**Tracked teaching robot, sold as a kit**

**Who needs it and why**
- A regional education authority equips secondary schools for lessons in mechanics, electronics and programming.
- It buys by yearly tender, so every wearing part must be orderable and replaceable singly for years.
- Pupils aged 14 and over build the robot with hand tools, drive it, and take it apart again.

**What it does**
- Drives on two tracks and turns on the spot.
- Measures distance ahead and at least 75° to either side.
- Follows a 20 mm black line on a pale floor.
- Signals in colour and takes commands by radio.

**Targets**
- Volume: 4,000 kits a year
- Stored size: within 280 x 260 x 110 mm
- Mass: 1.3 kg at most, cells included
- Speed: at least 0.25 m/s on the level
- Ramp: 20°, carpeted, carrying 0.2 kg of pupils' equipment on top
- Ground clearance: at least 6 mm
- Running time: 2 hours of lesson use per charge

**Must fit**
- The Uno R3 controller board that the schools program now, 68.6 x 53.4 mm, with its standard headers
- Their stock of loose 18650 cells (18 x 65 mm); supply 11.1 V nominal
- Their 12.6 V chargers, with a 5.5 x 2.1 mm barrel plug

**Surroundings and safety**
- Indoors, 10 to 35 °C, on dusty hard floors and carpet.
- Pupils will stall the drives, push the robot by hand and connect the supply backwards. None of this may do damage.
- One switch stops all motion. Programs must load over USB with the drives dead.
- Track slack must be adjustable in class.

**Design reasoning**

## What the floor asks of the drives

I size the drives for 1.13 kg plus 0.2 kg of equipment, which is 13 N.

- **Ramp:** 13 N x sin 20° is 4.4 N, or 2.2 N a track.
- **Turning on the spot:** this is worse, because the tracks scrub sideways. A track can't pull harder than it grips, so with friction of 0.6 the ceiling is 0.6 x 13 / 2 = 3.9 N.
- **Jammed track:** the motor stalls, and the wheels and axles must take it.

## Wheel size and gearing

The track is a bought nylon chain on steel pins, 42 mm wide with 9.5 mm pitch. Thirteen teeth give a pitch radius of 19.85 mm and an axle 23.5 mm above the floor. The lowest pieces between the tracks, the 32 mm axle plates, then clear the floor by 7.5 mm. Twelve teeth would leave 6.0 mm, with no margin.

At 19.85 mm, 3.9 N asks 0.077 N m of each sprocket. The 34:1 gearmotor is rated at 0.09 N m and stalls at 0.31 N m on the 10.3 V that reaches it. It turns at 170 x 10.3 / 12 = 146 rpm, and 123.5 mm a turn makes 0.30 m/s.

| Choice | Taken | Alternative | Why it loses |
|---|---|---|---|
| Gearing | 34:1 | 20:1 | about 0.053 N m rated, under the 0.077 needed |
| | | 75:1 | about 0.14 m/s |
| Driven end | rear | front | motors fill the height from 11 to 36 mm, where the line sensor must hang |
| Body | one folded U | two side plates and crossbars | more joints for pupils to square up, and no roof for equipment |
| Looking sideways | one ranger on a servo | three fixed rangers | blind between their beams |
| Track slack | sliding front axle | fixed axle | 1 mm of growth in the loop takes the sag from 4 to 9.5 mm |

## Fitting two motors between the tracks

The motors lie back to back across the tail. Each needs 55 mm with its terminals, and the walls are 128.2 mm apart inside, which leaves 18 mm for the leads. With the tracks the robot is 228 mm wide.

The shell is an inverted U of 1.9 mm aluminium. Its roof, 120 mm long, covers the rear half, and its walls run forward to the front axles. A separate deck hangs between the walls on four screws in slots. It carries boards above and cells below, and slides about 24 mm forward to rebalance the robot when equipment sits on the roof.

## Sprockets and their long overhang

Each sprocket is two toothed discs, 17 mm apart on three standoffs. The track's guide horns run between them with 0.6 mm each side. The teeth enter 3.3 mm windows, so a 1.9 mm disc fits wherever the horns let the track lie. A 3 mm rod through both discs brings their teeth into step.

A brass coupling carries the wheel on the motor's 4 mm shaft. The track's middle lies 26.4 mm beyond the gearbox bush. A stalled track pulls 0.31 / 0.01985 = 15.6 N, and the whole robot resting on one wheel adds 13 N across it, 20 N together. The weakest section is where the shaft's flat begins, 24.9 mm from the track's middle: 20 x 24.9 / 5.2 = 96 MPa, or about 108 MPa with the motor's twist, against some 235 MPa yield for plain steel. Fatigue at the flat's notch has still to be worked out. Wear of the bush is the real risk, and it stays open: its life under this overhang must be tested before release, and if that is short, the wheel needs an outboard bearing.

## Idlers that set the slack

The front wheel drives nothing, so it has smooth discs on two flanged ball bearings. Its axle slides 6 mm in slots. Taking out a worn link moves it back 4.75 mm, so a stretched track can be shortened.

In reverse the pull runs round the idler: 2 x 15.6 = 31 N. With the robot's weight across it that is 34 N, 27 mm from the wall, or 0.92 N m. The nut at 1 N m clamps with about 1 / (0.2 x 0.004) = 1,250 N. That keeps the spacer from tipping off the wall up to 1,250 x 3.8 mm = 4.8 N m. The wall alone sees about 70 MPa at the slot, against some 190 MPa yield, and a plate doubles the thickness there. The axle's threaded end, weakened by its flats, remains to be calculated for bending, preload and the nut's twist.

There are no road wheels. Weight rests at the track's ends, and an obstacle under the middle pushes the track up.

## Pieces and processes at 4,000 kits

| Piece | Material | Process | What it asks of the shape |
|---|---|---|---|
| Shell, deck | aluminium 5052-H32 | laser, brake, anodise | inner radius of one thickness; the deck's flange holes drilled after folding |
| Sprocket discs, idler discs, axle plates | aluminium 5052-H32 | stamping | one gauge, holes wider than the sheet |
| Coupling | brass C360 | turning, milling, tapping | round body, short hexagon |
| Idler axle | steel C10C | cold heading, thread rolling, grinding, zinc | stepped and round, flats milled |
| Idler spacer | steel 11SMnPb30 | turning, zinc | one bore, one step |
| Holder insulator | PET | steel-rule die | flat |
| Four circuit boards | FR4 | etching, placing, soldering | flat, with rounded corners |

The main bought parts are the tracks, gearmotors, servo, bearings, controller, radio, battery holder, standoffs and fasteners.

## Boards, supply and leads

The controller hangs under a 100 x 100 mm expansion board on 17 mm standoffs, which leaves 4.4 mm between it and the deck. Its USB socket and jack come within 0.1 mm of the board above, which therefore has no copper there.

Three cells in series give 11.1 V. Their holder contains the protection board. A 3 A fuse, one slide switch and a transistor against reversed leads follow. All three motors stalled draw 2.4 A. A diode feeds the controller from the motor rail, so USB can't power the drives.

Motor leads leave by the wall's rear notch and return through its round port to plugs under the board. The line sensor's and servo's leads rise through the deck's oval hole. The head's leads hang in loops for a quarter turn each way.

## Building and servicing it

1. Fit the motors, sprockets and axle plates to the shell.
2. Build up the deck, slide it in from the front, raised 3 mm to pass over the axle plates, and tighten its four screws.
3. Plug in the motors and fit the idlers at the rear of their slots.
4. Close each track with its last pin, draw the idler forward until the upper run sags 4 to 8 mm, and tighten the nut.
5. Insert the cells.

A worn track comes off by one pin. The idler nut stays dry, and a spanner reaches it beside the line sensor.

## Against the brief

| Target | Verdict |
|---|---|
| 280 x 260 x 110 mm | met: about 246 x 228 x 96; about 271 long with the deck fully forward and the head turned |
| 1.3 kg | met: 1.05 kg nominal, about 1.13 kg summed piece by piece |
| 0.25 m/s | to be tested at 11.1 V: 0.30 free, but 0.05 N m of drag on each sprocket leaves only just 0.25; missed near the end of a charge, with about 0.24 free at 9 V. The gearmotors need a faster winding, chosen for 0.25 at 9 V with measured drag and the losses in the bridges and new fuses; it raises stall torque and current, so shafts, axles, the 3 A fuse and the switch have to be worked out again |
| 20° ramp with 0.2 kg | torque met, 0.044 N m of 0.09 before drag in the track; grip of 0.36 to be tested |
| Clearance 6 mm | met: 7.5 mm |
| 75° each side | met: 90° |
| 2 hours | to be tested; motors at rated torque draw at least 0.45 A together |
| Line following | to be tested: the sensor lenses stand 12.6 mm up, near the end of their 15 mm range |
| Controller, cells, charger | met: the Uno's four headers, bays 18.5 mm wide for the 18 x 65 mm cells, and 5.5 x 2.1 mm sockets; the wall covers the front charging socket, so a second opens at the tail |
| Stalling | bridges met as drawn: 1.2 A a channel against 0.9 A; a winding 1.4 times as fast draws 0.9 x 1.4² = 1.8 A and needs the DRV8871 bridges named below, 3.6 A peak each; missed for the motors, as a long stall heats each with 0.77 A x 10.3 V = 8 W, some 12 times the winding's heat at rated torque. Each motor's lead needs a resettable fuse that carries the rated current and trips in a stall, its delay to be tested |
| Reversed supply | met for a reversed pack, which a transistor blocks; missed for a single cell put in backwards, which could catch fire. The holder's protection board, which all current from the cells passes, must withstand any cell put in backwards and block charging and discharging until it is turned |
| Pushing by hand | missed as drawn: switched off and pushed at 1 m/s, the motor rail may reach an estimated 15.2 V. That is 0.2 V too much for the model's TB6612 double bridge, so each motor must get a DRV8871 bridge, which works up to 45 V |
| One stop switch | met on the level, as it cuts off drives and servo; on the ramp the dead gearboxes must hold 0.044 N m each, to be tested, or the drives need brakes; with the deck fully forward the wall hides the switch from the side, and it must be reached from above |
| USB loading with dead drives | met: USB feeds the controller with the switch off, and the diode keeps it from the motor rail |
| Adjustable slack | met: 6 mm of axle travel |
| Turning on the spot | met, drag in the track aside, up to a friction of 0.7, where the motors reach their rated torque; carpet to be tested |
| Colour signals, radio | met: two RGB lamps and a Bluetooth module |
| Dust | to be tested: the idler bearings have shields, but the tracks and the gearbox bushes are open |
| 10 to 35 °C | met for the cells, which commonly charge at 0 to 45 °C; the motors' heat at 35 °C is to be tested |
| Assembly by pupils, single spares | to be tested in class; bearings are supplied pressed into their discs; years of supply for each wearing part must be agreed with its maker |

The model that follows still lacks the new winding, motor fuses, DRV8871 bridges and a protection board that withstands a reversed cell. All four hold up its release, the winding because the fuses are sized from it.

design.py (build123d, millimetres) builds the pieces and their assembly, and ends with product, the parts list, where each made piece names the folder of its shop programs. Its other words: bodies: what moves as one, the first standing still; joins: how the copies of a body hold; joints: a tree, each at 0 in the pose drawn; couples: gears, screws, belts and cables; rolls: how it runs on the floor; cables: drawn only; order: each copy with the way it comes from, and how far; show: about six seconds of the product at work; along: threaded on before the wire is fixed; in_place: wound, tied or threaded where it sits; yearly: how many are made in a year; spec: the ratings, loads, sizes and flows of such a product; drives: what moves each axis. Part 1 of 2:

FILE: design.py
"""Tracked teaching robot: a folded shell and deck, two link tracks, a panning ultrasonic head and a line sensor.

The robot drives toward -x; its left side is -y.
"""

import math

from build123d import *


UP = (Align.CENTER, Align.CENTER, Align.MIN)
DOWN = (Align.CENTER, Align.CENTER, Align.MAX)
LEFT, RIGHT = -1, 1
SIDES = (LEFT, RIGHT)

# Sheet, boards and holes
SHEET = 1.9  # the stock gauge nearest to 2
BEND_R = 1.9
PCB = 1.6
M2_HOLE, M3_HOLE = 2.2, 3.2
CORNER_R = 1
SHARP_R = 0.4
EDGE_BREAK = 0.3

# Track, bought ready pinned. A link's own pin lies on y at the origin, the next link's pin at x = PITCH, the tread is +z
PITCH = 9.5  # from pin to pin in a pulled track, where each pin bears on the far side of its eye
LINKS = 55
TRACK_W = 42
KNUCKLE_R = 1.75
KNUCKLE_ROOM = 2.05  # from a pin's axis to the neighbour's plate
PIN_LANES = ((6.9, 12.1), (16.9, 19))  # knuckles that grip the link's own pin, from the middle out
FREE_LANES = ((-16.6, -12.4), (-6.6, 6.6), (12.4, 16.6))  # knuckles that swing on the next pin
PLATE_IN, PLATE_OUT = -1, 0.6
CLEAT_H, CLEAT_HALF = 3.65, 16.9
CLEAT_FOOT, CLEAT_TOP = (-0.2, 3.3), (0.2, 2.6)
RIB_Y, RIB_T, RIB_H = (3.4, 7.4, 11.6, 16.4), 0.8, (2.8, 1.1)
RIB_SLANT, DIMPLE_D, DIMPLE_DEPTH = 10, 1.4, 0.4
PAD_GAP, PAD_FROM, PAD_RIM, PAD_H = 1.4, 19.8, 0.8, 1.5
HORN_Y, HORN_H, HORN_FOOT, HORN_TIP = 7.1, 5.6, (4.6, 1.6), (2.8, 1.1)
PIN_D, PIN_HEAD_D, PIN_HEAD_H = 1.5, 2.4, 0.6
PIN_FREE = 1.7
EYE_X = PITCH - (PIN_FREE - PIN_D) / 2
WINDOW_Y = (HORN_Y + HORN_FOOT[1] / 2, RIB_Y[2] - RIB_T / 2)  # from the horn's flank to the rib: a tooth finds it wherever the horns let the link lie
WINDOW_LEAD = (0.5, 1.2)  # lead-in of its outer edge, across and deep

# Wheels
TEETH = 13
PITCH_R = PITCH / 2 / math.sin(math.pi / TEETH)
TOOTH_TIP_R, TOOTH_GAP_R, TOOTH_FLANK = 21, 1.8, 27
IDLER_R = round(PITCH_R - KNUCKLE_R - 0.05, 2)
AXLE_Z = PITCH_R + CLEAT_H
SPROCKET_X, IDLER_X = 110, -89.4
TRACK_Y = 93
WHEEL_GAP, WHEEL_BOLT_R = 17, 9.5
DISC_Y = (TRACK_Y - WHEEL_GAP / 2 - SHEET, TRACK_Y + WHEEL_GAP / 2)  # inner faces of the inner and outer disc
WHEEL_OUT_Y = DISC_Y[1] + SHEET
OUTER_HEX = 12
DRIVE_HEX, DRIVE_PLAY = 8, 0.2
WHEEL_TURN = 180  # where a wheel's first screw stands
INDEX_R = 13  # a hole opposite that screw, in line with a tooth gap: the two rows of teeth are in step when a 3 mm rod passes both discs
SPROCKET_TURN = 270  # where that hole stands
IDLER_HOLE = 3.4  # room for the discs to centre on the axle

# Shell
SHELL_HALF, ROOF_Z = 66, 96
WALL_IN = SHELL_HALF - SHEET
ROOF_X = (0.5, 120.5)
WALL_END_R = 15
WALL_SHOULDER_Z = (89.5, 88.5)
NOTCH_AT, NOTCH_R = (99, 62), 14
WALL_SLOTS_Z, WALL_SLOT_X, WALL_SLOT_L = (43, 33.8), -6, 58
WALL_SPARE_HOLES = ((97, 85), (-71.5, 35.5), (78.5, 32), (92.5, 35))
WALL_LARGE_HOLE = (-55.5, 29.5)
PORT_AT, PORT_R = (45.7, 69), 18.7
PORT_WEB = ((26, 59.4), (47.7, 59.4), (47.7, 70.2), (52.5, 80.3), (65, 80.3), (65, 83.5), (50, 83.5), (45.3, 74), (41.3, 83.5), (37.2, 83.5), (43, 70.2), (43, 62.7), (26, 62.7))
WINDOW_X, WINDOW_Z = (-34, 21.3), (53.7, 55.8, 86.8)
LOBE_AT, LOBE_R, LOBE_FOOT_Z = (19.5, 70), 9.5, 59.5
ROOF_HOLES = [(x, s * 51) for x in (14, 24, 34, 88, 98, 108) for s in SIDES] + [(x, s * y) for x, y in ((14, 38.5), (108, 38.5), (8.5, 20.5)) for s in SIDES]
ROOF_SERVO_AT, ROOF_SERVO_WINDOW, ROOF_SERVO_NOTCH, ROOF_MOUNT_PITCH = (65.3, -8.2), (13, 25), 27, 49
ROOF_OVALS = (((23.7, 0), (11, 25)), ((85.3, -8.2), (13.5, 30)))

# Gearmotor: 25 mm spur gearbox on a 370 motor, two M3 holes 17 apart round a 7 boss
GEARBOX_D, GEARBOX_L, CAN_D, CAN_L = 25, 20, 24.4, 31
MOTOR_BOSS_D, MOTOR_BOSS_H, MOTOR_HOLE_PITCH, MOTOR_THREAD_L = 7, 2.5, 17, 4
SHAFT_D, SHAFT_L, SHAFT_FLAT, SHAFT_FLAT_L = 4, 12, 3.5, 8
TAG_X, TAG_L, CAP_HOLE_Y = 8.5, 4, 7
BOSS_HOLE = 7.2

# Coupling
COUPLING_D, COUPLING_Y = 11, 67.4
COUPLING_L = DISC_Y[0] - COUPLING_Y
COUPLING_SPIGOT_D, COUPLING_SPIGOT_L, COUPLING_BORE_L, COUPLING_SCREW_AT, COUPLING_CHAMFER = 8.8, 1.6, 10, 4.4, 0.5

# Idler axle, on two MF85 flanged ball bearings
BEARING_BORE, BEARING_D, BEARING_W, BEARING_FLANGE_D, BEARING_FLANGE_T, BEARING_RACE_D = 5, 8, 2.5, 9.2, 0.6, 6.2
BEARING_SEAT = BEARING_D - 0.01  # a light press; the flanges lie outside, so side thrust seats them
BEARINGS_Y = (DISC_Y[0] - BEARING_FLANGE_T, WHEEL_OUT_Y + BEARING_FLANGE_T)
AXLE_HEAD_D, AXLE_HEAD_H, AXLE_COLLAR_D, AXLE_COLLAR_H = 9.5, 1.5, 6, 0.4
AXLE_JOURNAL_D, AXLE_SHANK_D, AXLE_THREAD_L, AXLE_FLOAT = 4.97, 4, 6, 0.6  # the journal is ground, and its zinc adds 0.01
AXLE_CONE = (AXLE_JOURNAL_D - AXLE_SHANK_D) / 2  # 45 degrees: it leads the journal into the bearings, and seats in the spacer's nose
AXLE_TIP_Y = 57.5
AXLE_FLATS, AXLE_FLATS_L, AXLE_SLOT = 3.2, 9.5, 3.4  # two flats run in the slots of wall and plate, so a ring spanner alone works the nut
AXLE_TRAVEL = 6  # along those slots, to set the track's slack: over half a link, so that a worn track can be shortened by one
AXLE_JOURNAL_L = BEARINGS_Y[1] - BEARINGS_Y[0] + AXLE_FLOAT
AXLE_L = BEARINGS_Y[1] + AXLE_FLOAT / 2 - AXLE_TIP_Y
AXLE_WASHER, END_WASHER = (4.3, 9, 0.8), (4.3, 12, 1)  # ISO 7089 and ISO 7093
SPACER_D, SPACER_BORE, SPACER_NOSE_L = 9, 4.1, 1
SPACER_L = BEARINGS_Y[0] - AXLE_FLOAT / 2 - SHELL_HALF
AXLE_PLATE_D = 32

# Deck
DECK_Z, DECK_HALF = 49.6, 43.5
DECK_UNDER = DECK_Z - SHEET
DECK_X = (-101, 74.5)
DECK_NOSE_HALF, DECK_NOSE_L = 31, 12.5
DECK_NOTCH_X, DECK_NOTCH_DEPTH = (-76.5, -74.5, -67.5, -64), 3.5
WING_X, FLANGE_H = (-19.5, 30.5), 12
DECK_SCREWS_X = (-9.5, 20.5)
DECK_OVAL = ((-44.5, 0), (10, 25))
DECK_SPARE_HOLES = [(x, s * y) for x, y in (*((-80.3 + 5 * k, 30.5) for k in range(4)), (-51.5, 38.5), (-82, 18)) for s in SIDES] + [(-68, -11), (67.5, 0)]
DECK_SPARE_D = 3

# Micro servo: the underside of its ears on z = 0, its output on the z axis
PAN_X = -77
SERVO_L, SERVO_W, SERVO_EARS, SERVO_EAR_T, SERVO_HOLE_PITCH = 22.8, 12.2, 32.3, 2.5, 27.8
SERVO_UP, SERVO_DOWN, SERVO_AXIS = 6.8, 15.9, 6.1
SERVO_COLLAR_D, SERVO_COLLAR_H, SERVO_GEAR_D = 11.6, 4, 5.6
SPLINE_D, SPLINE_H, SPLINE_TEETH = 4.8, 3, 20
SERVO_MID = SERVO_AXIS - SERVO_L / 2
SERVO_POST_L = 8
SERVO_WINDOW = (SERVO_L + 1.2, SERVO_W + 0.5)  # long enough to tip the case in with its lead
SERVO_Z = DECK_Z + SERVO_POST_L
SERVO_POSTS = [(PAN_X + SERVO_MID + s * SERVO_HOLE_PITCH / 2, 0) for s in SIDES]
SERVO_LEAD_Z = 3.5 - SERVO_DOWN
SPLINE_TOP = SERVO_UP + SERVO_COLLAR_H + SPLINE_H
HORN_WEB, HORN_ARM_T, HORN_REACH, HORN_SCREW_Y = 1, 2, 14, 10

# Head: both boards have their origin on the pan axis
RANGER_Z = SERVO_Z + SPLINE_TOP + HORN_WEB
HEAD_POST_L, HEAD_POSTS, HEAD_HOLE = 10, [(7.5, s * 14) for s in SIDES], 6
LAMP_Z = RANGER_Z + PCB + HEAD_POST_L
RANGER_OUTLINE = ((12, 17), (4, 22), (0, 27.5), (-11, 27.5), (-20.5, 26.3), (-20.5, 23.3), (-16.5, 23.3), (-16.5, 6.3), (-21.5, 6.3))
LAMP_OUTLINE = ((12, 17), (-1, 29), (-11, 29), (-23, 23), (-23, 13), (-14.5, 7))
TRANSDUCER_D, TRANSDUCER_L, TRANSDUCER_Y, TRANSDUCER_PINS_X, TRANSDUCER_LEG, TRANSDUCER_Z = 16, 12, 14.8, -14, 3, 1.6
LED_D, LED_L, LED_Y, LED_PINS_X, LED_LEG = 5, 8.6, 18.5, -9.5, 5

# Line sensor: its origin lies between its two screws
LINE_X, LINE_POST_Y, LINE_POST_L = -91.5, 10, 25
LINE_Z = DECK_UNDER - LINE_POST_L - PCB
LINE_OUTLINE = ((12.5, 11), (4.5, 11), (4, 13), (1.5, 15), (1.5, 33), (-1, 35.5), (-18, 35.5))
TRIMMER_X, TRIMMER_Y = -12.5, (-25, -10.5, 10.5, 25)
OPTIC_X, OPTIC_Y, OPTIC_SIZE, OPTIC_GAP = -12, (-31.7, -3.6, 3.6, 31.7), (10.2, 5.8, 5), 2

# Expansion board, in the product's x and y
BOARD_X, BOARD_HALF, BOARD_R, BOARD_POST_L = (-25.5, 74.5), 50, 3, 17
BOARD_POSTS = [(x, s * 38.5) for x in (-21.5, 70.5) for s in SIDES]
BOARD_Z = DECK_Z + BOARD_POST_L
COMPUTER_HOLES, COMPUTER_HOLE_D = [(x, y) for x in (4.5, 62.5) for y in (18, -31)] + [(5, -11.5)], 2.7  # 58 x 49 for a single-board computer, and a spare
FRONT_PINS_X = -17.3
HEADER_PITCH, HEADER_BASE, SOCKET_H = 2.54, 2.5, 8.5
SERVO_HEADER_AT, SERVO_CHANNELS = (8, -44.5), 6
RADIO_AT, RADIO_SIZE = (36, 8), (35, 16)

# Controller: Arduino Uno R3 outline and headers, its USB socket to the rear
UNO_SIZE, UNO_REAR_X = (68.6, 53.4), 68.5
UNO_ROWS = ((27.94, 24.13, 8), (50.8, 24.13, 6), (45.72, -24.13, 8), (18.8, -24.13, 10))  # first pin from the rear edge, y, pins
UNO_USB, UNO_JACK = ((-2, -11.4), (16, 12, 10.9)), ((-5, 19), (14, 9, 10.9))  # place and size; both may touch the board above, which has no copper there
UNO_Z = BOARD_Z - HEADER_BASE - SOCKET_H - PCB

# White sockets and plugs: JST XH, 2.5 pitch
XH_PITCH, XH_T, XH_DEEP, XH_FLOOR, XH_BACK, XH_PLUG_T, XH_PLUG_OUT = 2.5, 6, 7, 1.5, 2.2, 4.2, 2.2
LEG_D, LEG_OUT, LEG_HOLE = 0.6, 1.2, 1
STOUT_HOLES = {"Terminal block": 1.5, "Power switch": 1.6, "Charging jack": 2.6}  # for flat legs 1, 1.2 and 2.4 wide, which are drawn round

# Cells and their holder, with the cells along y
HOLDER_X, HOLDER_SIZE, HOLDER_FLOOR, HOLDER_WALL, HOLDER_SCREW_Y = 34.5, (60, 77, 21), 4, 1.5, 31
CELL_D, CELL_L, CELL_PITCH, CELL_SHIFT = 18.4, 65, 19.3, 2.6
HOLDER_SCREW_Z, CELL_SADDLE_H = 2.7, 0.5  # the heads lie 1.8 under the cells
HOLDER_ROOM, HOLDER_BOSS_D = 2.8, 8.4  # the holder is sold with its protection board wired into its hollow back
GUARD_SIZE, THERMISTOR_D = (16, 46, 0.8), 2.4
CONTACT_T, CONTACT_TAG_W, CONTACT_TAG_Z, CONTACT_GRIP = 0.4, 3, 0.8, 0.08
INSULATOR_T = 0.5  # a sheet between that back and the deck
CELL_Z = HOLDER_FLOOR + CELL_SADDLE_H + CELL_D / 2

# Leads
WIRE_D, POWER_WIRE_D = 1.2, 1.4
HOLDER_WIRE_Z = HOLDER_ROOM - GUARD_SIZE[2] - POWER_WIRE_D / 2
HOLDER_OUTLETS_X = (-8.3, -11.3)  # black and red


# ---------------------------------------------------------------- helpers


def polar(r, degrees, about=(0, 0)):
    return about[0] + r * math.cos(math.radians(degrees)), about[1] + r * math.sin(math.radians(degrees))


def both_halves(half):
    """A closed outline from its +y half."""
    return [*half, *((x, -y) for x, y in reversed(half))]


def row(count, pitch):
    return [(k - (count - 1) / 2) * pitch for k in range(count)]


def touch(point, centre, r, hand):
    """Where a line from point touches a circle."""
    dx, dy = point[0] - centre[0], point[1] - centre[1]
    return polar(r, math.degrees(math.atan2(dy, dx) + hand * math.acos(r / math.hypot(dx, dy))), centre)


def across(y):
    """A sketch plane at y with x to the right and z up; it extrudes toward -y."""
    return Plane.XZ.offset(-y)


def channel(half, top, low):
    """The section of a sheet folded into an inverted U."""
    with BuildSketch() as section:
        with Locations((0, top)):
            Rectangle(2 * half, top - low, align=(Align.CENTER, Align.MAX))
        fillet(section.vertices().group_by(Axis.Y)[-1], BEND_R + SHEET)
        with Locations((0, top - SHEET)):
            RectangleRounded(2 * (half - SHEET), 2 * (top - low), BEND_R, align=(Align.CENTER, Align.MAX), mode=Mode.SUBTRACT)
    return section.sketch


# ---------------------------------------------------------------- shell and deck


def wall_outline():
    front, rear = (IDLER_X, AXLE_Z), (SPROCKET_X, AXLE_Z)
    brow, tail = zip(ROOF_X, WALL_SHOULDER_Z)
    nose = touch(brow, front, WALL_END_R, 1)
    notch_top = touch(tail, NOTCH_AT, NOTCH_R, 1)
    share = NOTCH_R / (NOTCH_R + WALL_END_R)
    between = tuple(a + (b - a) * share for a, b in zip(NOTCH_AT, rear))
    notch_low, heel = touch(between, NOTCH_AT, NOTCH_R, -1), touch(between, rear, WALL_END_R, -1)
    with BuildSketch() as wall:
        with BuildLine():
            Polyline(nose, brow, (ROOF_X[0], ROOF_Z), (ROOF_X[1], ROOF_Z), tail, notch_top)
            ThreePointArc(notch_top, polar(NOTCH_R, 180, NOTCH_AT), notch_low)
            Line(notch_low, heel)
            ThreePointArc(heel, polar(WALL_END_R, 0, rear), polar(WALL_END_R, 270, rear))
            Line(polar(WALL_END_R, 270, rear), polar(WALL_END_R, 270, front))
            ThreePointArc(polar(WALL_END_R, 270, front), polar(WALL_END_R, 180, front), nose)
        make_face()
    return wall.sketch


def axle_slot():
    with BuildSketch() as slot:
        RectangleRounded(AXLE_TRAVEL + AXLE_SHANK_D, AXLE_SLOT, CORNER_R)
    return slot.sketch


def wall_openings():
    apex, foot = (WINDOW_X[1], WINDOW_Z[2]), (WINDOW_X[1], LOBE_FOOT_Z)
    lobe_top, lobe_low, slot = touch(apex, LOBE_AT, LOBE_R, 1), touch(foot, LOBE_AT, LOBE_R, -1), axle_slot()
    with BuildSketch() as openings:
        with BuildLine():  # three-cornered window with a round lobe
            Polyline(lobe_low, foot, (WINDOW_X[1], WINDOW_Z[0]), (WINDOW_X[0], WINDOW_Z[0]), (WINDOW_X[0], WINDOW_Z[1]), apex, lobe_top)
            ThreePointArc(lobe_top, polar(LOBE_R, 180, LOBE_AT), lobe_low)
        make_face()
        fillet([v for v in openings.vertices() if min(abs(v.X - x) for x in WINDOW_X) < 1e-6], SHARP_R)
        with Locations(PORT_AT):  # round port for the motor leads, braced by a forked web
            Circle(PORT_R)
        Polygon(*PORT_WEB, align=None, mode=Mode.SUBTRACT)
        fillet([v for v in openings.vertices() if v.X > PORT_WEB[0][0] and math.dist((v.X, v.Y), PORT_AT) < PORT_R + 1e-3 and abs(v.Y - PORT_AT[1]) > 1e-3], SHARP_R)
        with Locations(*[(WALL_SLOT_X, z) for z in WALL_SLOTS_Z]):
            SlotOverall(WALL_SLOT_L, M3_HOLE)
        with Locations(*WALL_SPARE_HOLES):
            Circle(M3_HOLE / 2)
        with Locations(WALL_LARGE_HOLE, (SPROCKET_X, AXLE_Z)):
            Circle(BOSS_HOLE / 2)
        with Locations((IDLER_X, AXLE_Z)):
            add(slot)
        with Locations(*[(x, AXLE_Z + dz) for x in (SPROCKET_X, IDLER_X) for dz in row(2, MOTOR_HOLE_PITCH)]):
            Circle(M3_HOLE / 2)
    return openings.sketch


def roof_openings():
    with BuildSketch() as openings:
        with Locations(*ROOF_HOLES):
            Circle(M3_HOLE / 2)
        with Locations(ROOF_SERVO_AT):  # seat for a second micro servo
            RectangleRounded(*ROOF_SERVO_WINDOW, SHARP_R)
            SlotCenterToCenter(ROOF_SERVO_NOTCH, M2_HOLE, rotation=90)
            with GridLocations(0, ROOF_MOUNT_PITCH, 1, 2):
                Circle(M3_HOLE / 2)
        for at, (length, width) in ROOF_OVALS:
            with Locations(at):
                Ellipse(length / 2, width / 2)
    return openings.sketch


def make_shell():
    section, outline, sides, roof = channel(SHELL_HALF, ROOF_Z, 0), wall_outline(), wall_openings(), roof_openings()
    with BuildPart() as shell:
        extrude(Plane.YZ * section, amount=2 * ROOF_X[1], both=True)
        extrude(Plane.XZ * outline, amount=SHELL_HALF + 1, both=True, mode=Mode.INTERSECT)
        extrude(Plane.XZ * sides, amount=SHELL_HALF + 1, both=True, mode=Mode.SUBTRACT)
        extrude(Plane.XY.offset(ROOF_Z) * roof, amount=SHEET, both=True, mode=Mode.SUBTRACT)
    return shell.part


def deck_outline(wing_half):
    a, b, c, d = DECK_NOTCH_X
    notch = DECK_HALF - DECK_NOTCH_DEPTH
    half = ((DECK_X[1], DECK_HALF), (WING_X[1], DECK_HALF), (WING_X[1], wing_half), (WING_X[0], wing_half), (WING_X[0], DECK_HALF),
            (d, DECK_HALF), (c, notch), (b, notch), (a, DECK_HALF), (DECK_X[0] + DECK_NOSE_L, DECK_HALF), (DECK_X[0], DECK_NOSE_HALF))
    with BuildSketch() as deck:
        Polygon(*both_halves(half), align=None)
        fillet([v for v in deck.vertices() if abs(v.Y) < wing_half - 1], CORNER_R)
        with Locations(*BOARD_POSTS, *[(LINE_X, s * LINE_POST_Y) for s in SIDES], *[(HOLDER_X, s * HOLDER_SCREW_Y) for s in SIDES]):
            Circle(M3_HOLE / 2, mode=Mode.SUBTRACT)
        with Locations(*DECK_SPARE_HOLES):
            Circle(DECK_SPARE_D / 2, mode=Mode.SUBTRACT)
        with Locations((PAN_X + SERVO_MID, 0)):  # window for the micro servo, open to its screw holes like the roof's
            RectangleRounded(*SERVO_WINDOW, SHARP_R, mode=Mode.SUBTRACT)
            SlotCenterToCenter(SERVO_HOLE_PITCH, M2_HOLE, mode=Mode.SUBTRACT)
        with Locations(DECK_OVAL[0]):
            Ellipse(DECK_OVAL[1][0] / 2, DECK_OVAL[1][1] / 2, mode=Mode.SUBTRACT)
    return deck.sketch


def make_deck():
    section, outline = channel(WALL_IN, DECK_Z, DECK_Z - FLANGE_H), deck_outline(SHELL_HALF)
    with BuildPart() as deck:
        extrude(Plane.YZ * section, amount=-2 * DECK_X[0], both=True)
        extrude(outline, amount=ROOF_Z, dir=(0, 0, 1), mode=Mode.INTERSECT)
        with BuildSketch(Plane.XZ):
            with Locations(*[(x, WALL_SLOTS_Z[0]) for x in DECK_SCREWS_X]):
                Circle(M3_HOLE / 2)
        extrude(amount=SHELL_HALF, both=True, mode=Mode.SUBTRACT)
    return deck.part


# ---------------------------------------------------------------- track


def track_link():
    """One link with its own pin pressed in."""
    near, far = KNUCKLE_ROOM, PITCH - KNUCKLE_ROOM
    with BuildPart() as link:
        with BuildSketch(Plane.XZ):  # plate, and the cleat that reaches over the hinge
            Polygon((near, PLATE_IN), (far, PLATE_IN), (far, PLATE_OUT), (CLEAT_FOOT[1], PLATE_OUT), (CLEAT_TOP[1], CLEAT_H), (CLEAT_TOP[0], CLEAT_H), (CLEAT_FOOT[0], near), (near, near), align=None)
        extrude(amount=CLEAT_HALF, both=True)
        with BuildSketch(Plane.XY.offset(PLATE_IN)):  # edge pads
            for s in SIDES:
                pad = ((near, CLEAT_HALF), (far, CLEAT_HALF), (far, PAD_FROM), (PITCH - PAD_GAP, PAD_FROM), (PITCH - PAD_GAP, TRACK_W / 2), (PAD_GAP, TRACK_W / 2), (PAD_GAP, PAD_FROM), (near, PAD_FROM))
                Polygon(*[(x, s * y) for x, y in pad[::s]], align=None)
        extrude(amount=PAD_H - PLATE_IN)
        with Locations(*[(PITCH / 2, s * (CLEAT_HALF + TRACK_W / 2 - PAD_RIM) / 2, PLATE_OUT) for s in SIDES]):
            Box(far - near - 2 * PAD_RIM, TRACK_W / 2 - PAD_RIM - CLEAT_HALF, PAD_H, align=UP, mode=Mode.SUBTRACT)
        for y, slant in zip(RIB_Y, (RIB_SLANT, 0, 0, 0)):  # tread ribs; the middle pair form a V
            with BuildSketch(*[across(s * y).rotated((0, 0, -s * slant)) for s in SIDES]):
                Polygon((CLEAT_TOP[1], PLATE_OUT), (far, PLATE_OUT), (far, RIB_H[1]), (CLEAT_TOP[1], RIB_H[0]), align=None)
            extrude(amount=RIB_T / 2, both=True)
        with Locations((sum(CLEAT_TOP) / 2, 0, CLEAT_H)):
            Hole(DIMPLE_D / 2, DIMPLE_DEPTH)
        for s in SIDES:
            for (inner, outer), top in zip(PIN_LANES, (near, PAD_H)):
                with BuildSketch(across(s * (inner + outer) / 2)):
                    Circle(KNUCKLE_R)
                    Rectangle(near, top, align=Align.MIN)
                extrude(amount=(outer - inner) / 2, both=True)
        with BuildSketch(*[across(s * sum(WINDOW_Y) / 2) for s in SIDES]):  # windows for the sprocket's teeth
            Polygon((KNUCKLE_R, PLATE_IN), (far, PLATE_IN), (far, PLATE_OUT), (CLEAT_FOOT[1], PLATE_OUT), (CLEAT_FOOT[1], near), (KNUCKLE_R, near), align=None)
        extrude(amount=(WINDOW_Y[1] - WINDOW_Y[0]) / 2, both=True, mode=Mode.SUBTRACT)
        with BuildSketch(Plane.YZ.offset(near)):
            for s in SIDES:
                lead_in = ((WINDOW_Y[1], PLATE_IN), (WINDOW_Y[1] + WINDOW_LEAD[0], PLATE_IN), (WINDOW_Y[1], PLATE_IN + WINDOW_LEAD[1]))
                Polygon(*[(s * y, z) for y, z in lead_in[::s]], align=None)
        extrude(amount=far - near, mode=Mode.SUBTRACT)
        for inner, outer in FREE_LANES:
            with BuildSketch(across((inner + outer) / 2)):
                with Locations((EYE_X, 0)):
                    Circle(KNUCKLE_R)
                with Locations((far, PLATE_IN)):
                    Rectangle(EYE_X - far, PLATE_OUT - PLATE_IN, align=Align.MIN)
            extrude(amount=(outer - inner) / 2, both=True)
        for s in SIDES:  # guide horns, which run between a wheel's discs
            for z, size in ((PLATE_IN, HORN_FOOT), (-HORN_H, HORN_TIP)):
                with BuildSketch(Plane.XY.offset(z)):
                    with Locations((PITCH / 2, s * HORN_Y)):
                        Rectangle(*size)
            loft()
        with BuildSketch(Plane.XZ):
            with Locations((EYE_X, 0)):
                Circle(PIN_FREE / 2)
        extrude(amount=TRACK_W, both=True, mode=Mode.SUBTRACT)
        with BuildSketch(Plane.XZ):
            Circle(PIN_D / 2)
        extrude(amount=PIN_LANES[1][1], both=True)
        with BuildSketch(across(-PIN_LANES[1][1])):
            Circle(PIN_HEAD_D / 2)
        extrude(amount=PIN_HEAD_H)
    return link.part


def track_pins():
    """(x, z) of every pin of the pulled loop, from the foot of the sprocket forward. The upper run sags until the loop closes."""
    span = SPROCKET_X - IDLER_X

    def path(s, droop):
        wrap, sag_r = PITCH_R * (math.pi + droop), span / 2 / math.sin(droop) - PITCH_R
        if s < span:
            return SPROCKET_X - s, AXLE_Z - PITCH_R
        if s < span + wrap:
            return polar(PITCH_R, 270 - math.degrees((s - span) / PITCH_R), (IDLER_X, AXLE_Z))
        s -= span + wrap
        if s < 2 * droop * sag_r:
            return polar(sag_r, 270 + math.degrees(s / sag_r - droop), (IDLER_X + span / 2, AXLE_Z + span / 2 / math.tan(droop)))
        return polar(PITCH_R, 90 + math.degrees(droop - (s - 2 * droop * sag_r) / PITCH_R), (SPROCKET_X, AXLE_Z))

    def walk(droop):
        s, pins = 0, [path(0, droop)]
        for _ in range(LINKS):
            s += PITCH
            for _ in range(6):
                s += PITCH - math.dist(path(s, droop), pins[-1])
            pins.append(path(s, droop))
        return pins

    taut, loose = 0.001, 0.3
    for _ in range(40):
        droop = (taut + loose) / 2
        taut, loose = (droop, loose) if walk(droop)[-1][0] < SPROCKET_X else (taut, droop)
    return walk(droop)


def make_track():
    """The pinned loop as it lies round its wheels, about the plane y = 0."""
    link, pins = track_link(), track_pins()
    places = [Plane((a[0], 0, a[1]), x_dir=(b[0] - a[0], 0, b[1] - a[1]), z_dir=(a[1] - b[1], 0, b[0] - a[0])).location for a, b in zip(pins, pins[1:])]
    return Compound([place * link.solid() for place in places])


# ---------------------------------------------------------------- wheels

WHEEL_BOLTS = [polar(WHEEL_BOLT_R, WHEEL_TURN + 120 * k) for k in range(3)]
SPROCKET_HOLES = [*WHEEL_BOLTS, (INDEX_R, 0)]


def sprocket_outline():
    """A tooth gap lies on +x. Teeth and holes are symmetric about x, so a disc may lie either way up."""
    flank = polar(TOOTH_GAP_R, 90 + TOOTH_FLANK, (PITCH_R, 0))
    out = polar(2 * TOOTH_GAP_R, TOOTH_FLANK, flank)
    with BuildSketch() as gap:
        with BuildLine():
            ThreePointArc(flank, (PITCH_R - TOOTH_GAP_R, 0), (flank[0], -flank[1]))
            Polyline(flank, out, (out[0], -out[1]), (flank[0], -flank[1]))
        make_face()
    with BuildSketch() as disc:
        Circle(TOOTH_TIP_R)
        with PolarLocations(0, TEETH):
            add(gap.sketch, mode=Mode.SUBTRACT)
        fillet([v for v in disc.vertices() if abs(math.hypot(v.X, v.Y) - TOOTH_TIP_R) < 1e-3], CORNER_R)
    return disc.sketch


def sprocket_disc(across_flats):
    outline = sprocket_outline()
    with BuildPart() as disc:
        extrude(outline, amount=SHEET, dir=(0, 0, 1))
        with BuildSketch() as holes:
            RegularPolygon(across_flats / 2, 6, major_radius=False, rotation=30)
            fillet(holes.vertices(), SHARP_R)
            with Locations(*SPROCKET_HOLES):
                Circle(M3_HOLE / 2)
        extrude(amount=SHEET, mode=Mode.SUBTRACT)
    return disc.part


def make_outer_sprocket_disc():
    return sprocket_disc(OUTER_HEX)


def make_inner_sprocket_disc():
    return sprocket_disc(DRIVE_HEX)


def make_idler_disc():
    with BuildPart() as disc:
        Cylinder(IDLER_R, SHEET, align=UP)
        with Locations((0, 0, SHEET)):  # the bearing goes in from the chamfered side
            CounterSinkHole(BEARING_SEAT / 2, BEARING_D / 2 + EDGE_BREAK, counter_sink_angle=90)
        with Locations(*WHEEL_BOLTS):
            Hole(IDLER_HOLE / 2)
    return disc.part


def make_axle_plate():
    slot = axle_slot()
    with BuildPart() as plate:
        Cylinder(AXLE_PLATE_D / 2, SHEET, align=UP)
        with BuildSketch():
            add(slot)
        extrude(amount=SHEET, mode=Mode.SUBTRACT)
        with GridLocations(0, MOTOR_HOLE_PITCH, 1, 2):
            Hole(M3_HOLE / 2)
    return plate.part


def make_coupling():
    with BuildPart() as coupling:
        Cylinder(COUPLING_D / 2, COUPLING_L, align=UP)
        chamfer(coupling.edges().sort_by(Axis.Z)[0], COUPLING_CHAMFER)
        with BuildSketch(Plane.XY.offset(COUPLING_L)):  # drives the inner disc; its corners are turned off
            RegularPolygon((DRIVE_HEX - DRIVE_PLAY) / 2, 6, major_radius=False, rotation=30)
            Circle(COUPLING_SPIGOT_D / 2, mode=Mode.INTERSECT)
        extrude(amount=COUPLING_SPIGOT_L)
        Hole(SHAFT_D / 2)  # reamed for the shaft, and M4 beyond it for the end screw
        chamfer(coupling.edges().filter_by(GeomType.CIRCLE).group_by(Axis.Z)[0].sort_by(SortBy.RADIUS)[0], EDGE_BREAK)
        with Locations(Location((0, 0, COUPLING_SCREW_AT), (0, 90, 0))):  # M3 from both sides
            Cylinder(1.5, COUPLING_D, mode=Mode.SUBTRACT)
    return coupling.part


def axle_profile():
    """(r, z) from the tip to the head; the collar's face is z = 0."""
    top = AXLE_COLLAR_H + AXLE_HEAD_H
    return [(0, -AXLE_L), (AXLE_SHANK_D / 2 - 0.5, -AXLE_L), (AXLE_SHANK_D / 2, 0.5 - AXLE_L), (AXLE_SHANK_D / 2, -AXLE_JOURNAL_L - AXLE_CONE), (AXLE_JOURNAL_D / 2, -AXLE_JOURNAL_L),
            (AXLE_JOURNAL_D / 2, 0), (AXLE_COLLAR_D / 2, 0), (AXLE_COLLAR_D / 2, AXLE_COLLAR_H), (AXLE_HEAD_D / 2, AXLE_COLLAR_H), (AXLE_HEAD_D / 2, top - EDGE_BREAK), (AXLE_HEAD_D / 2 - EDGE_BREAK, top), (0, top)]


def turned(profile):
    with BuildPart() as piece:
        with BuildSketch(Plane.XZ):
            Polygon(*profile, align=None)
        revolve(axis=Axis.Z)
    return piece.part


def make_idler_axle():
    blank = turned(axle_profile())
    with BuildPart() as axle:
        add(blank)
        with Locations((0, 0, -AXLE_L)), GridLocations(0, AXLE_FLATS + AXLE_SHANK_D, 1, 2):
            Box(AXLE_SHANK_D, AXLE_SHANK_D, AXLE_FLATS_L, align=UP, mode=Mode.SUBTRACT)
    return axle.part


def make_idler_spacer():
    with BuildPart() as spacer:
        Cylinder(SPACER_D / 2, SPACER_L - SPACER_NOSE_L, align=UP)
        chamfer(spacer.edges().filter_by(GeomType.CIRCLE), EDGE_BREAK)
        Cylinder(AXLE_COLLAR_D / 2, SPACER_L, align=UP)  # the nose touches the bearing's inner ring only
        with Locations((0, 0, SPACER_L)):
            CounterSinkHole(SPACER_BORE / 2, AXLE_JOURNAL_D / 2, counter_sink_angle=90)
    return spacer.part


def make_bearing_outer_ring():
    race, seat, flange = BEARING_RACE_D / 2 + 0.05, BEARING_D / 2, BEARING_FLANGE_D / 2
    top = BEARING_W - BEARING_FLANGE_T
    return turned([(race, -BEARING_FLANGE_T), (flange, -BEARING_FLANGE_T), (flange, 0), (seat, 0), (seat, top - 0.15), (seat - 0.15, top), (race, top)])


def make_bearing_inner_ring():
    with BuildPart() as ring:
        with Locations((0, 0, -BEARING_FLANGE_T)):
            Cylinder(BEARING_RACE_D / 2, BEARING_W, align=UP)
        Hole(BEARING_BORE / 2)
    return ring.part


# ---------------------------------------------------------------- motors


def make_gearmotor():
    back = -GEARBOX_L - CAN_L
    with BuildPart() as motor:
        with Locations((0, 0, -GEARBOX_L)):
            Cylinder(CAN_D / 2, CAN_L, align=DOWN)
        fillet(motor.edges().sort_by(Axis.Z)[0], 0.8)
        Cylinder(GEARBOX_D / 2 - 0.3, GEARBOX_L, align=DOWN)
        for start, length in ((0, 2), (-2.3, 4.4), (-7, GEARBOX_L - 7.3)):  # front plate, ring and sleeve
            with Locations((0, 0, start)):
                Cylinder(GEARBOX_D / 2, length, align=DOWN)
        Cylinder(MOTOR_BOSS_D / 2, MOTOR_BOSS_H, align=UP)  # bronze bush
        Cylinder(SHAFT_D / 2 + 0.02, 12, mode=Mode.SUBTRACT)
        with GridLocations(0, MOTOR_HOLE_PITCH, 1, 2):
            Cylinder(1.5, MOTOR_THREAD_L, align=DOWN, mode=Mode.SUBTRACT)
        with Locations((0, 0, back)):
            Cylinder(3.2, 1.8, align=DOWN)  # rear bearing
            with GridLocations(2 * TAG_X, 0, 2, 1):
                Box(1.6, 2.4, TAG_L, align=DOWN)  # terminals
        with Locations((0, 0, -GEARBOX_L - 3)), PolarLocations(CAN_D / 2, 2, 60):
            Box(1.2, 3, 1.5, mode=Mode.SUBTRACT)  # magnet stops
        with Locations((0, 0, back + 12)), PolarLocations(CAN_D / 2, 2):
            Box(1.2, 2, 7, mode=Mode.SUBTRACT)  # vents
        with BuildSketch(Plane.XY.offset(back)):  # seam of the brush cap, and its two holes
            Circle(CAN_D / 2 - 1)
            Circle(CAN_D / 2 - 1.3, mode=Mode.SUBTRACT)
            with GridLocations(0, 2 * CAP_HOLE_Y, 1, 2):
                Circle(1)
        extrude(amount=0.6, mode=Mode.SUBTRACT)
        with Locations((0, 0, back)), PolarLocations(CAN_D / 2, 4, 45):
            Box(1.2, 3, 1.5, align=UP, mode=Mode.SUBTRACT)  # where the can is staked over the cap
    return motor.part


def make_gearmotor_shaft():
    with BuildPart() as shaft:
        with Locations((0, 0, -6)):
            Cylinder(SHAFT_D / 2, SHAFT_L + 6, align=UP)
        chamfer(shaft.edges().sort_by(Axis.Z)[-1], 0.3)
        with Locations((SHAFT_FLAT - SHAFT_D / 2, 0, SHAFT_L)):
            Box(SHAFT_D, SHAFT_D, SHAFT_FLAT_L, align=(Align.MIN, Align.CENTER, Align.MAX), mode=Mode.SUBTRACT)
    return shaft.part


def make_servo_case():
    with BuildPart() as case:
        with Locations((SERVO_MID, 0, -SERVO_DOWN)):
            Box(SERVO_L, SERVO_W, SERVO_UP + SERVO_DOWN, align=UP)
        fillet(case.edges().filter_by(Axis.Z), 0.6)
        with BuildSketch(Plane.XY.offset(3.6), Plane.XY.offset(-10.2)):  # seams of lid and floor
            with Locations((SERVO_MID, 0)):
                Rectangle(SERVO_L + 1, SERVO_W + 1)
                Rectangle(SERVO_L - 0.5, SERVO_W - 0.5, mode=Mode.SUBTRACT)
        extrude(amount=0.25, mode=Mode.SUBTRACT)
        with BuildSketch():
            with Locations((SERVO_MID, 0)):
                RectangleRounded(SERVO_EARS, SERVO_W, 1)
                with GridLocations(SERVO_HOLE_PITCH, 0, 2, 1):
                    Circle(M2_HOLE / 2, mode=Mode.SUBTRACT)
        extrude(amount=SERVO_EAR_T)
        with BuildSketch(Plane.XY.offset(SERVO_UP)):
            Circle(SERVO_COLLAR_D / 2)
            with Locations((-SERVO_COLLAR_D / 2 - 0.8, 0)):
                Circle(SERVO_GEAR_D / 2)
        extrude(amount=SERVO_COLLAR_H)
        with Locations((0, 0, SERVO_UP + SERVO_COLLAR_H)):
            Hole(SPLINE_D / 2 + 0.05, 3)
        with Locations((SERVO_MID, 0, -SERVO_DOWN)), GridLocations(SERVO_L - 3.6, SERVO_W - 3.6, 2, 2):  # the case's screws, sunk in its floor
            Cylinder(1.2, 0.8, align=UP, mode=Mode.SUBTRACT)
            with Locations((0, 0, 0.2)):
                Cylinder(1, 0.6, align=UP)
        with Locations((SERVO_AXIS, 0, SERVO_LEAD_Z)):
            Box(2, 3 * WIRE_D + 0.6, WIRE_D + 0.6, mode=Mode.SUBTRACT)  # where the lead comes out
    return case.part


def spline_section():
    with BuildSketch() as spline:
        Polygon(*[polar(SPLINE_D / 2 - 0.25 * (k % 2), k * 180 / SPLINE_TEETH) for k in range(2 * SPLINE_TEETH)], align=None)
    return spline.sketch


def make_servo_output():
    spline = spline_section()
    with BuildPart() as output:
        with Locations((0, 0, SPLINE_TOP - SPLINE_H)):
            Cylinder(SPLINE_D / 2, 3, align=DOWN)
        extrude(Plane.XY.offset(SPLINE_TOP - SPLINE_H) * spline, amount=SPLINE_H)
        with Locations((0, 0, SPLINE_TOP)):
            Hole(1, 5)
    return output.part


def make_servo_horn():
    spline, top = spline_section(), SPLINE_TOP + HORN_WEB
    with BuildPart() as horn:
        with Locations((0, 0, top)):
            Cylinder(SPLINE_D / 2 + 1.2, SPLINE_H + HORN_WEB - 0.5, align=DOWN)
        with BuildSketch(Plane.XY.offset(top)):
            SlotOverall(2 * HORN_REACH, 5.5, rotation=90)
            with GridLocations(0, 2 * HORN_SCREW_Y, 1, 2):
                Circle(M2_HOLE / 2, mode=Mode.SUBTRACT)
        extrude(amount=-HORN_ARM_T)
        extrude(Plane.XY.offset(SPLINE_TOP - SPLINE_H) * spline, amount=SPLINE_H, mode=Mode.SUBTRACT)
        Hole(M2_HOLE / 2, 2 * top)
    return horn.part


# ---------------------------------------------------------------- parts that are soldered in
# Each stands on z = 0 with its legs through the board. LEGS: where they are, in the order of their numbers.

LEGS = {
    **{f"{way} socket {n}": [(0, y) for y in row(n, XH_PITCH)] for way, n in (("Side", 2), ("Side", 3), ("Side", 4), ("Side", 6), ("Upright", 4))},
    **{f"Pin header {n}": [(x, 0) for x in row(n, HEADER_PITCH)] for n in (6, 8, 10)},
    "Servo header": [(x, y) for x in row(SERVO_CHANNELS, HEADER_PITCH) for y in row(3, -HEADER_PITCH)],
    "Radio socket": [(0, y) for y in row(4, HEADER_PITCH)],
    "Terminal block": [(0, y) for y in row(2, 5.08)],
    "Charging jack": [(0, 0), (-6, 0)],  # centre pin and sleeve; it has no switch
    "Power switch": [(0, y) for y in row(3, 4.7)],
    "Transducer": [(0, y) for y in row(2, 10)],
    "Lamp": [(0, y) for y in row(4, 1.8)],  # splayed from 1.27
    "Trimmer": [(2.5, -2.5), (-2.5, 0), (2.5, 2.5)],
    "Line optic": [(2.75, 1.27), (2.75, -1.27), (-2.75, 1.27), (-2.75, -1.27)],
}


def leg_hole(name):
    return STOUT_HOLES.get(name, LEG_HOLE)


def legs(name, high=0.0):
    with BuildPart() as wires:
        with Locations(*[(x, y, -PCB - LEG_OUT) for x, y in LEGS[name]]):
            Cylinder((leg_hole(name) - LEG_HOLE + LEG_D) / 2, PCB + LEG_OUT + high, align=UP)
    return wires.part


def bent_legs(name, high, reach):
    """Legs that rise to a height and run on toward -x."""
    with BuildPart() as wire:
        with BuildLine(Plane.XZ):
            FilletPolyline((0, -PCB - LEG_OUT), (0, high), (-reach, high), radius=0.8)
        with BuildSketch(Plane.XY.offset(-PCB - LEG_OUT)):
            Circle(LEG_D / 2)
        sweep()
    with BuildPart() as wires:
        with Locations(*LEGS[name]):
            add(wire.part)
    return wires.part


def xh_width(n):
    return (n + 1) * XH_PITCH - 0.1


def xh_housing(n):
    """Mouth up, keyed by two slots on its +x side."""
    with BuildPart() as housing:
        Box(XH_T, xh_width(n), XH_DEEP, align=UP)
        with Locations((0, 0, XH_FLOOR)):
            Box(XH_PLUG_T, xh_width(n) - 1.6, XH_DEEP, align=UP, mode=Mode.SUBTRACT)
        with Locations(*[(XH_T / 2, y, 3) for y in row(2, (n - 1) * XH_PITCH)]):
            Box(2, 1.2, XH_DEEP, align=UP, mode=Mode.SUBTRACT)
        with Locations((0, 0, XH_FLOOR)), GridLocations(0, XH_PITCH, 1, n):
            Cylinder(LEG_D / 2, 4, align=UP)
    return housing.part


XH_LYING = Location((-XH_BACK, 0, XH_T / 2), (0, -90, 0))  # a side socket's housing, its mouth toward -x


def make_side_socket(n):
    housing, wires = xh_housing(n), bent_legs(f"Side socket {n}", XH_T / 2, XH_BACK + 0.5)
    with BuildPart() as socket:
        with Locations(XH_LYING):
            add(housing)
        add(wires)
    return socket.part


def make_upright_socket():
    housing, wires = xh_housing(4), legs("Upright socket 4")
    with BuildPart() as socket:
        add(housing)
        add(wires)
    return socket.part


def make_plug(n):
    with BuildPart() as plug:
        with Locations((0, 0, XH_FLOOR)):
            Box(XH_PLUG_T, xh_width(n) - 1.6, XH_DEEP + XH_PLUG_OUT - XH_FLOOR, align=UP)
        with Locations(*[(XH_PLUG_T / 2, y, 3.5) for y in row(2, (n - 1) * XH_PITCH)]):  # keys
            Box(1.4, 1, XH_DEEP + XH_PLUG_OUT - 3.5, align=UP)
        with Locations((0, 0, XH_DEEP + XH_PLUG_OUT)):
            Box(XH_PLUG_T + 1.4, xh_width(n) - 0.2, 0.9, align=DOWN)  # grip
            with GridLocations(0, XH_PITCH, 1, n):
                Box(2.4, 1.9, 1.5, align=DOWN, mode=Mode.SUBTRACT)
        with Locations((0, 0, XH_FLOOR)), GridLocations(0, XH_PITCH, 1, n):
            Cylinder(LEG_D / 2, 4.3, align=UP, mode=Mode.SUBTRACT)
    return plug.part


def make_pin_header(name, rows=1):
    wires = legs(name, HEADER_BASE + 6)
    with BuildPart() as header:
        Box(len(LEGS[name]) / rows * HEADER_PITCH, rows * HEADER_PITCH, HEADER_BASE, align=UP)
        add(wires)
    return header.part


def make_servo_plug():
    with BuildPart() as plug:
        Box(HEADER_PITCH, 3 * HEADER_PITCH, 14, align=UP)
        with GridLocations(0, HEADER_PITCH, 1, 3):
            Cylinder(LEG_D / 2, 6.5, align=UP, mode=Mode.SUBTRACT)
            with Locations((0, 0, 14)):
                Box(1.7, 1.7, 1.5, align=DOWN, mode=Mode.SUBTRACT)
    return plug.part


def make_radio_socket():
    wires = legs("Radio socket")
    with BuildPart() as socket:
        Box(HEADER_PITCH, 4 * HEADER_PITCH, SOCKET_H, align=UP)
        with Locations(*[(x, y, SOCKET_H) for x, y in LEGS["Radio socket"]]):
            Hole(LEG_D / 2, 6.5)
        add(wires)
    return socket.part


def make_radio_module():
    with BuildPart() as radio:
        Box(HEADER_PITCH, 4 * HEADER_PITCH, HEADER_BASE, align=UP)
        with Locations(*LEGS["Radio socket"]):
            Cylinder(LEG_D / 2, 6, align=DOWN)
        with Locations((RADIO_SIZE[0] / 2 - 2, 0, HEADER_BASE)):
            Box(*RADIO_SIZE, PCB, align=UP)
            with Locations((3, 0, PCB)):
                Box(27, 13, 0.8, align=UP)
                Box(6, 6, 1.8, align=UP)
    return radio.part


TERMINAL_L, TERMINAL_MOUTH_Z = 20, 4.5

def make_terminal_block():
    """Plug-in block, 5.08 pitch; the wires come in at -x."""
    wires = legs("Terminal block")
    with BuildPart() as block:
        with BuildSketch(Plane.XZ):
            Polygon((2, 0), (2, 8.5), (-9, 8.5), (-9, 10), (-10.5, 12.5), (-17, 12.5), (-18, 9), (-TERMINAL_L + 1, 8), (-TERMINAL_L + 1, 0), align=None)
        extrude(amount=5.1, both=True)
        with Locations((-7, 0, 8.5)):
            Box(6, 2, 1.2, align=UP)  # latch
        for _, y in LEGS["Terminal block"]:
            with Locations((-13.7, y, 12.5)):
                Hole(1.9, 2)
                Box(0.7, 3.4, 5.6, mode=Mode.SUBTRACT)  # screw slot
            with Locations((-TERMINAL_L + 1, y, TERMINAL_MOUTH_Z)):
                Box(8, 3.4, 4.4, mode=Mode.SUBTRACT)
        add(wires)
    return block.part


def make_charging_jack():
    """For a 5.5 x 2.1 barrel plug, which comes in at -x."""
    wires = legs("Charging jack")
    with BuildPart() as jack:
        with BuildSketch(Plane.YZ.offset(0.7)):
            Rectangle(8.6, 6.5, align=(Align.CENTER, Align.MIN))
            with Locations((0, 6.5)):
                Circle(4.2)
        extrude(amount=-11)
        with Locations((-12, 0, 0)):
            Box(3.4, 8.8, 11, align=UP)
        with Locations(Location((-13.7, 0, 6.5), (0, 90, 0))):
            Cylinder(3.15, 10, align=UP, mode=Mode.SUBTRACT)
            with Locations((0, 0, 1.5)):
                Cylinder(1, 9, align=UP)
        add(wires)
    return jack.part


def make_power_switch():
    wires = legs("Power switch")
    with BuildPart() as switch:
        Box(6.9, 12.7, 6.4, align=UP)
        with Locations((-3.45, 0, 3.2)):
            Box(1, 8.2, 3.2, mode=Mode.SUBTRACT)
            with Locations((-1.7, -2, 0)):
                Box(4.6, 4, 3)  # knob, switched on: it joins legs 1 and 2
        with Locations(*[(0, y, 6.4) for y in row(3, 4)]):
            Box(1.2, 2.2, 0.6, mode=Mode.SUBTRACT)
        add(wires)
    return switch.part


def make_transducer():
    wires = bent_legs("Transducer", TRANSDUCER_Z, TRANSDUCER_LEG + 0.5)
    with BuildPart() as can:
        with Locations(Location((-TRANSDUCER_LEG, 0, TRANSDUCER_Z), (0, -90, 0))):
            Cylinder(TRANSDUCER_D / 2, TRANSDUCER_L, align=UP)
            fillet(can.edges().filter_by(GeomType.CIRCLE), 0.5)
            with Locations((0, 0, TRANSDUCER_L)):
                Hole(TRANSDUCER_D / 2 - 1.4, 1)
        add(wires)
    return can.part


def make_transducer_mesh():
    with BuildPart() as mesh:
        with Locations(Location((1 - TRANSDUCER_LEG - TRANSDUCER_L, 0, TRANSDUCER_Z), (0, -90, 0))):
            Cylinder(TRANSDUCER_D / 2 - 1.4, 0.4, align=UP)
    return mesh.part


def make_lamp():
    lift = LED_D / 2 + 0.4
    wires = bent_legs("Lamp", lift, LED_LEG + 0.5)
    with BuildPart() as lamp:
        with Locations(Location((-LED_LEG, 0, lift), (0, -90, 0))):
            Cylinder(LED_D / 2, LED_L, align=UP)
            fillet(lamp.edges().sort_by(Axis.X)[0], LED_D / 2 - 0.1)
            Cylinder(lift, 1, align=UP)
        add(wires)
    return lamp.part


def make_trimmer():
    wires = legs("Trimmer")
    with BuildPart() as trimmer:
        Box(6.6, 6.6, 3, align=UP)
        fillet(trimmer.edges().filter_by(Axis.Z), 1.2)
        Cylinder(2.6, 5, align=UP)
        Cylinder(2, 15, align=UP)
        with Locations((0, 0, 15)):
            with PolarLocations(2, 12):
                Box(0.4, 0.4, 7, align=DOWN, mode=Mode.SUBTRACT)  # grip
            Box(0.7, 2.6, 1, align=DOWN, mode=Mode.SUBTRACT)
        add(wires)
    return trimmer.part


def make_line_optic():
    wires = legs("Line optic", OPTIC_GAP)
    with BuildPart() as optic:
        with Locations((0, 0, OPTIC_GAP)):
            Box(*OPTIC_SIZE, align=UP)
        chamfer(optic.edges().filter_by(Axis.Z), 1.2)
        Box(1.2, OPTIC_SIZE[1], OPTIC_GAP + OPTIC_SIZE[2] + 1.8, align=UP)  # baffle and foot
        with Locations((0, 0, OPTIC_GAP + OPTIC_SIZE[2])), GridLocations(4.6, 0, 2, 1):
            Sphere(1.5)
        add(wires)
    return optic.part


def make_controller():
    """Its rear edge is x = 0."""
    with BuildPart() as uno:
        with BuildSketch():
            RectangleRounded(*UNO_SIZE, 1, align=(Align.MAX, Align.CENTER))
        extrude(amount=PCB)
        for first, y, n in UNO_ROWS:
            with Locations((-first - (n - 1) * HEADER_PITCH / 2, y, PCB)):
                Box(n * HEADER_PITCH, HEADER_PITCH, SOCKET_H, align=UP)
                with Locations((0, 0, SOCKET_H)), GridLocations(HEADER_PITCH, 0, n, 1):
                    Hole(LEG_D / 2, 6.5)
        for x, y, size in ((-46, 10, (35, 9, 6.5)), (*UNO_JACK[0], UNO_JACK[1]), (-19, -3, (4.5, 11, 3.5)), (-18, 17, (6.3, 6.3, 5.5)), (-7, 8, (6.5, 7, 1.8))):
            with Locations((x, y, PCB)):  # processor, jack, crystal, capacitor, regulator
                Box(*size, align=UP)
    return uno.part


def make_controller_usb_socket():
    (x, y), size = UNO_USB
    with BuildPart() as usb:  # USB type B
        with Locations((x, y, PCB)):
            Box(*size, align=UP)
        with Locations((x + size[0] / 2, y, PCB + 5.4)):
            Box(17, 8.5, 7.8, mode=Mode.SUBTRACT)
            with Locations((-5, 0, 0)):
                Box(8, 5.6, 3.2)
    return usb.part


# ---------------------------------------------------------------- boards
# Soldered-in parts by reference: (piece, x, y, turn, 1 on top or -1 underneath)

EXPANSION_PARTS = {
    "J1": ("Terminal block", -4, 30, 270, 1),
    "J2": ("Charging jack", -13.9, 36.3, 270, 1),  # the wall covers it unless the deck is slid right forward
    "J24": ("Charging jack", 60.8, 28, 180, 1),  # so a second one opens to the tail
    "SW1": ("Power switch", 8.5, 45.5, 270, 1),
    "J3": ("Side socket 4", FRONT_PINS_X, 24.6, 0, 1),  # ranger
    "J4": ("Side socket 4", FRONT_PINS_X, 12, 0, 1),  # spare: infrared and light sensors
    "J5": ("Side socket 6", FRONT_PINS_X, -3.1, 0, 1),  # line sensor
    "J6": ("Side socket 3", FRONT_PINS_X, -17, 0, 1),  # spare: greyscale sensor
    "J7": ("Side socket 3", FRONT_PINS_X, -27.1, 0, 1),  # spare: fan
    "J8": ("Upright socket 4", -10.5, 10.3, 0, 1),  # lamps
    "J9": ("Upright socket 4", -10.5, -2.7, 0, 1),  # spare: I2C
    "J10": ("Servo header", *SERVO_HEADER_AT, 0, 1),
    "J11": ("Radio socket", *RADIO_AT, 0, 1),
    "J12": ("Side socket 2", 51, -40.8, 90, -1),  # left motor
    "J13": ("Side socket 2", 59, -40.8, 90, -1),
    "J14": ("Side socket 2", 51, 40.8, 270, -1),
    "J15": ("Side socket 2", 59, 40.8, 270, -1),  # right motor
    **{f"J{16 + k}": (f"Pin header {n}", UNO_REAR_X - first - (n - 1) * HEADER_PITCH / 2, y, 180, -1) for k, (first, y, n) in enumerate(UNO_ROWS)},
}
RANGER_PARTS = {"J1": ("Side socket 4", 9, 0, 180, 1), **{ref: ("Transducer", TRANSDUCER_PINS_X, s * TRANSDUCER_Y, 0, 1) for ref, s in zip(("LS1", "MK1"), SIDES)}}
LAMP_PARTS = {"J1": ("Side socket 4", 9, 0, 180, 1), **{f"D{k + 1}": ("Lamp", LED_PINS_X, s * LED_Y, 0, 1) for k, s in enumerate(SIDES)}}
LINE_PARTS = {
    "J1": ("Side socket 6", 3.5, 0, 180, 1),
    **{f"RV{k + 1}": ("Trimmer", TRIMMER_X, y, 0, 1) for k, y in enumerate(TRIMMER_Y)},
    **{f"U{k + 2}": ("Line optic", OPTIC_X, y, 0, -1) for k, y in enumerate(OPTIC_Y)},
}


def on_board(part):
    _, x, y, turn, face = part
    return Pos(x, y, PCB if face > 0 else 0) * Rot(0, 0, turn) * Rot(0 if face > 0 else 180, 0, 0)


def leg_places(part):
    return [tuple((on_board(part) * Pos(*leg)).position)[:2] for leg in LEGS[part[0]]]


EXPANSION_OUTLINE = ((BOARD_X[1], BOARD_HALF), (BOARD_X[0], BOARD_HALF))
EXPANSION_HOLES = [(at, M3_HOLE) for at in BOARD_POSTS] + [(at, COMPUTER_HOLE_D) for at in COMPUTER_HOLES]
LAMP_HOLES = [(at, M3_HOLE) for at in HEAD_POSTS] + [((0, 0), HEAD_HOLE)]
RANGER_HOLES = LAMP_HOLES + [((0, s * HORN_SCREW_Y), M2_HOLE) for s in SIDES]
LINE_HOLES = [((0, s * LINE_POST_Y), M3_HOLE) for s in SIDES]


def board_outline(half, r):
    with BuildSketch() as outline:
        Polygon(*both_halves(half), align=None)
        fillet(outline.vertices(), r)
    return outline.sketch


def bare_board(half, r, holes, parts):
    outline, leg_holes = board_outline(half, r), [(at, leg_hole(part[0])) for part in parts.values() for at in leg_places(part)]
    with BuildPart() as board:
        extrude(outline, amount=PCB, dir=(0, 0, 1))
        for size in sorted({d for _, d in holes + leg_holes}):
            with Locations(*[at for at, d in holes + leg_holes if d == size]):
                Hole(size / 2)
    return board.part


def make_expansion_board():
    return bare_board(EXPANSION_OUTLINE, BOARD_R, EXPANSION_HOLES, EXPANSION_PARTS)


def make_ranger_board():
    return bare_board(RANGER_OUTLINE, CORNER_R, RANGER_HOLES, RANGER_PARTS)


def make_lamp_board():
    return bare_board(LAMP_OUTLINE, CORNER_R, LAMP_HOLES, LAMP_PARTS)


def make_line_board():
    return bare_board(LINE_OUTLINE, CORNER_R, LINE_HOLES, LINE_PARTS)


# ---------------------------------------------------------------- supply

CELL_WAYS = list(zip(row(3, CELL_PITCH), (1, -1, 1)))  # x of each cell, and the way its plus points along y
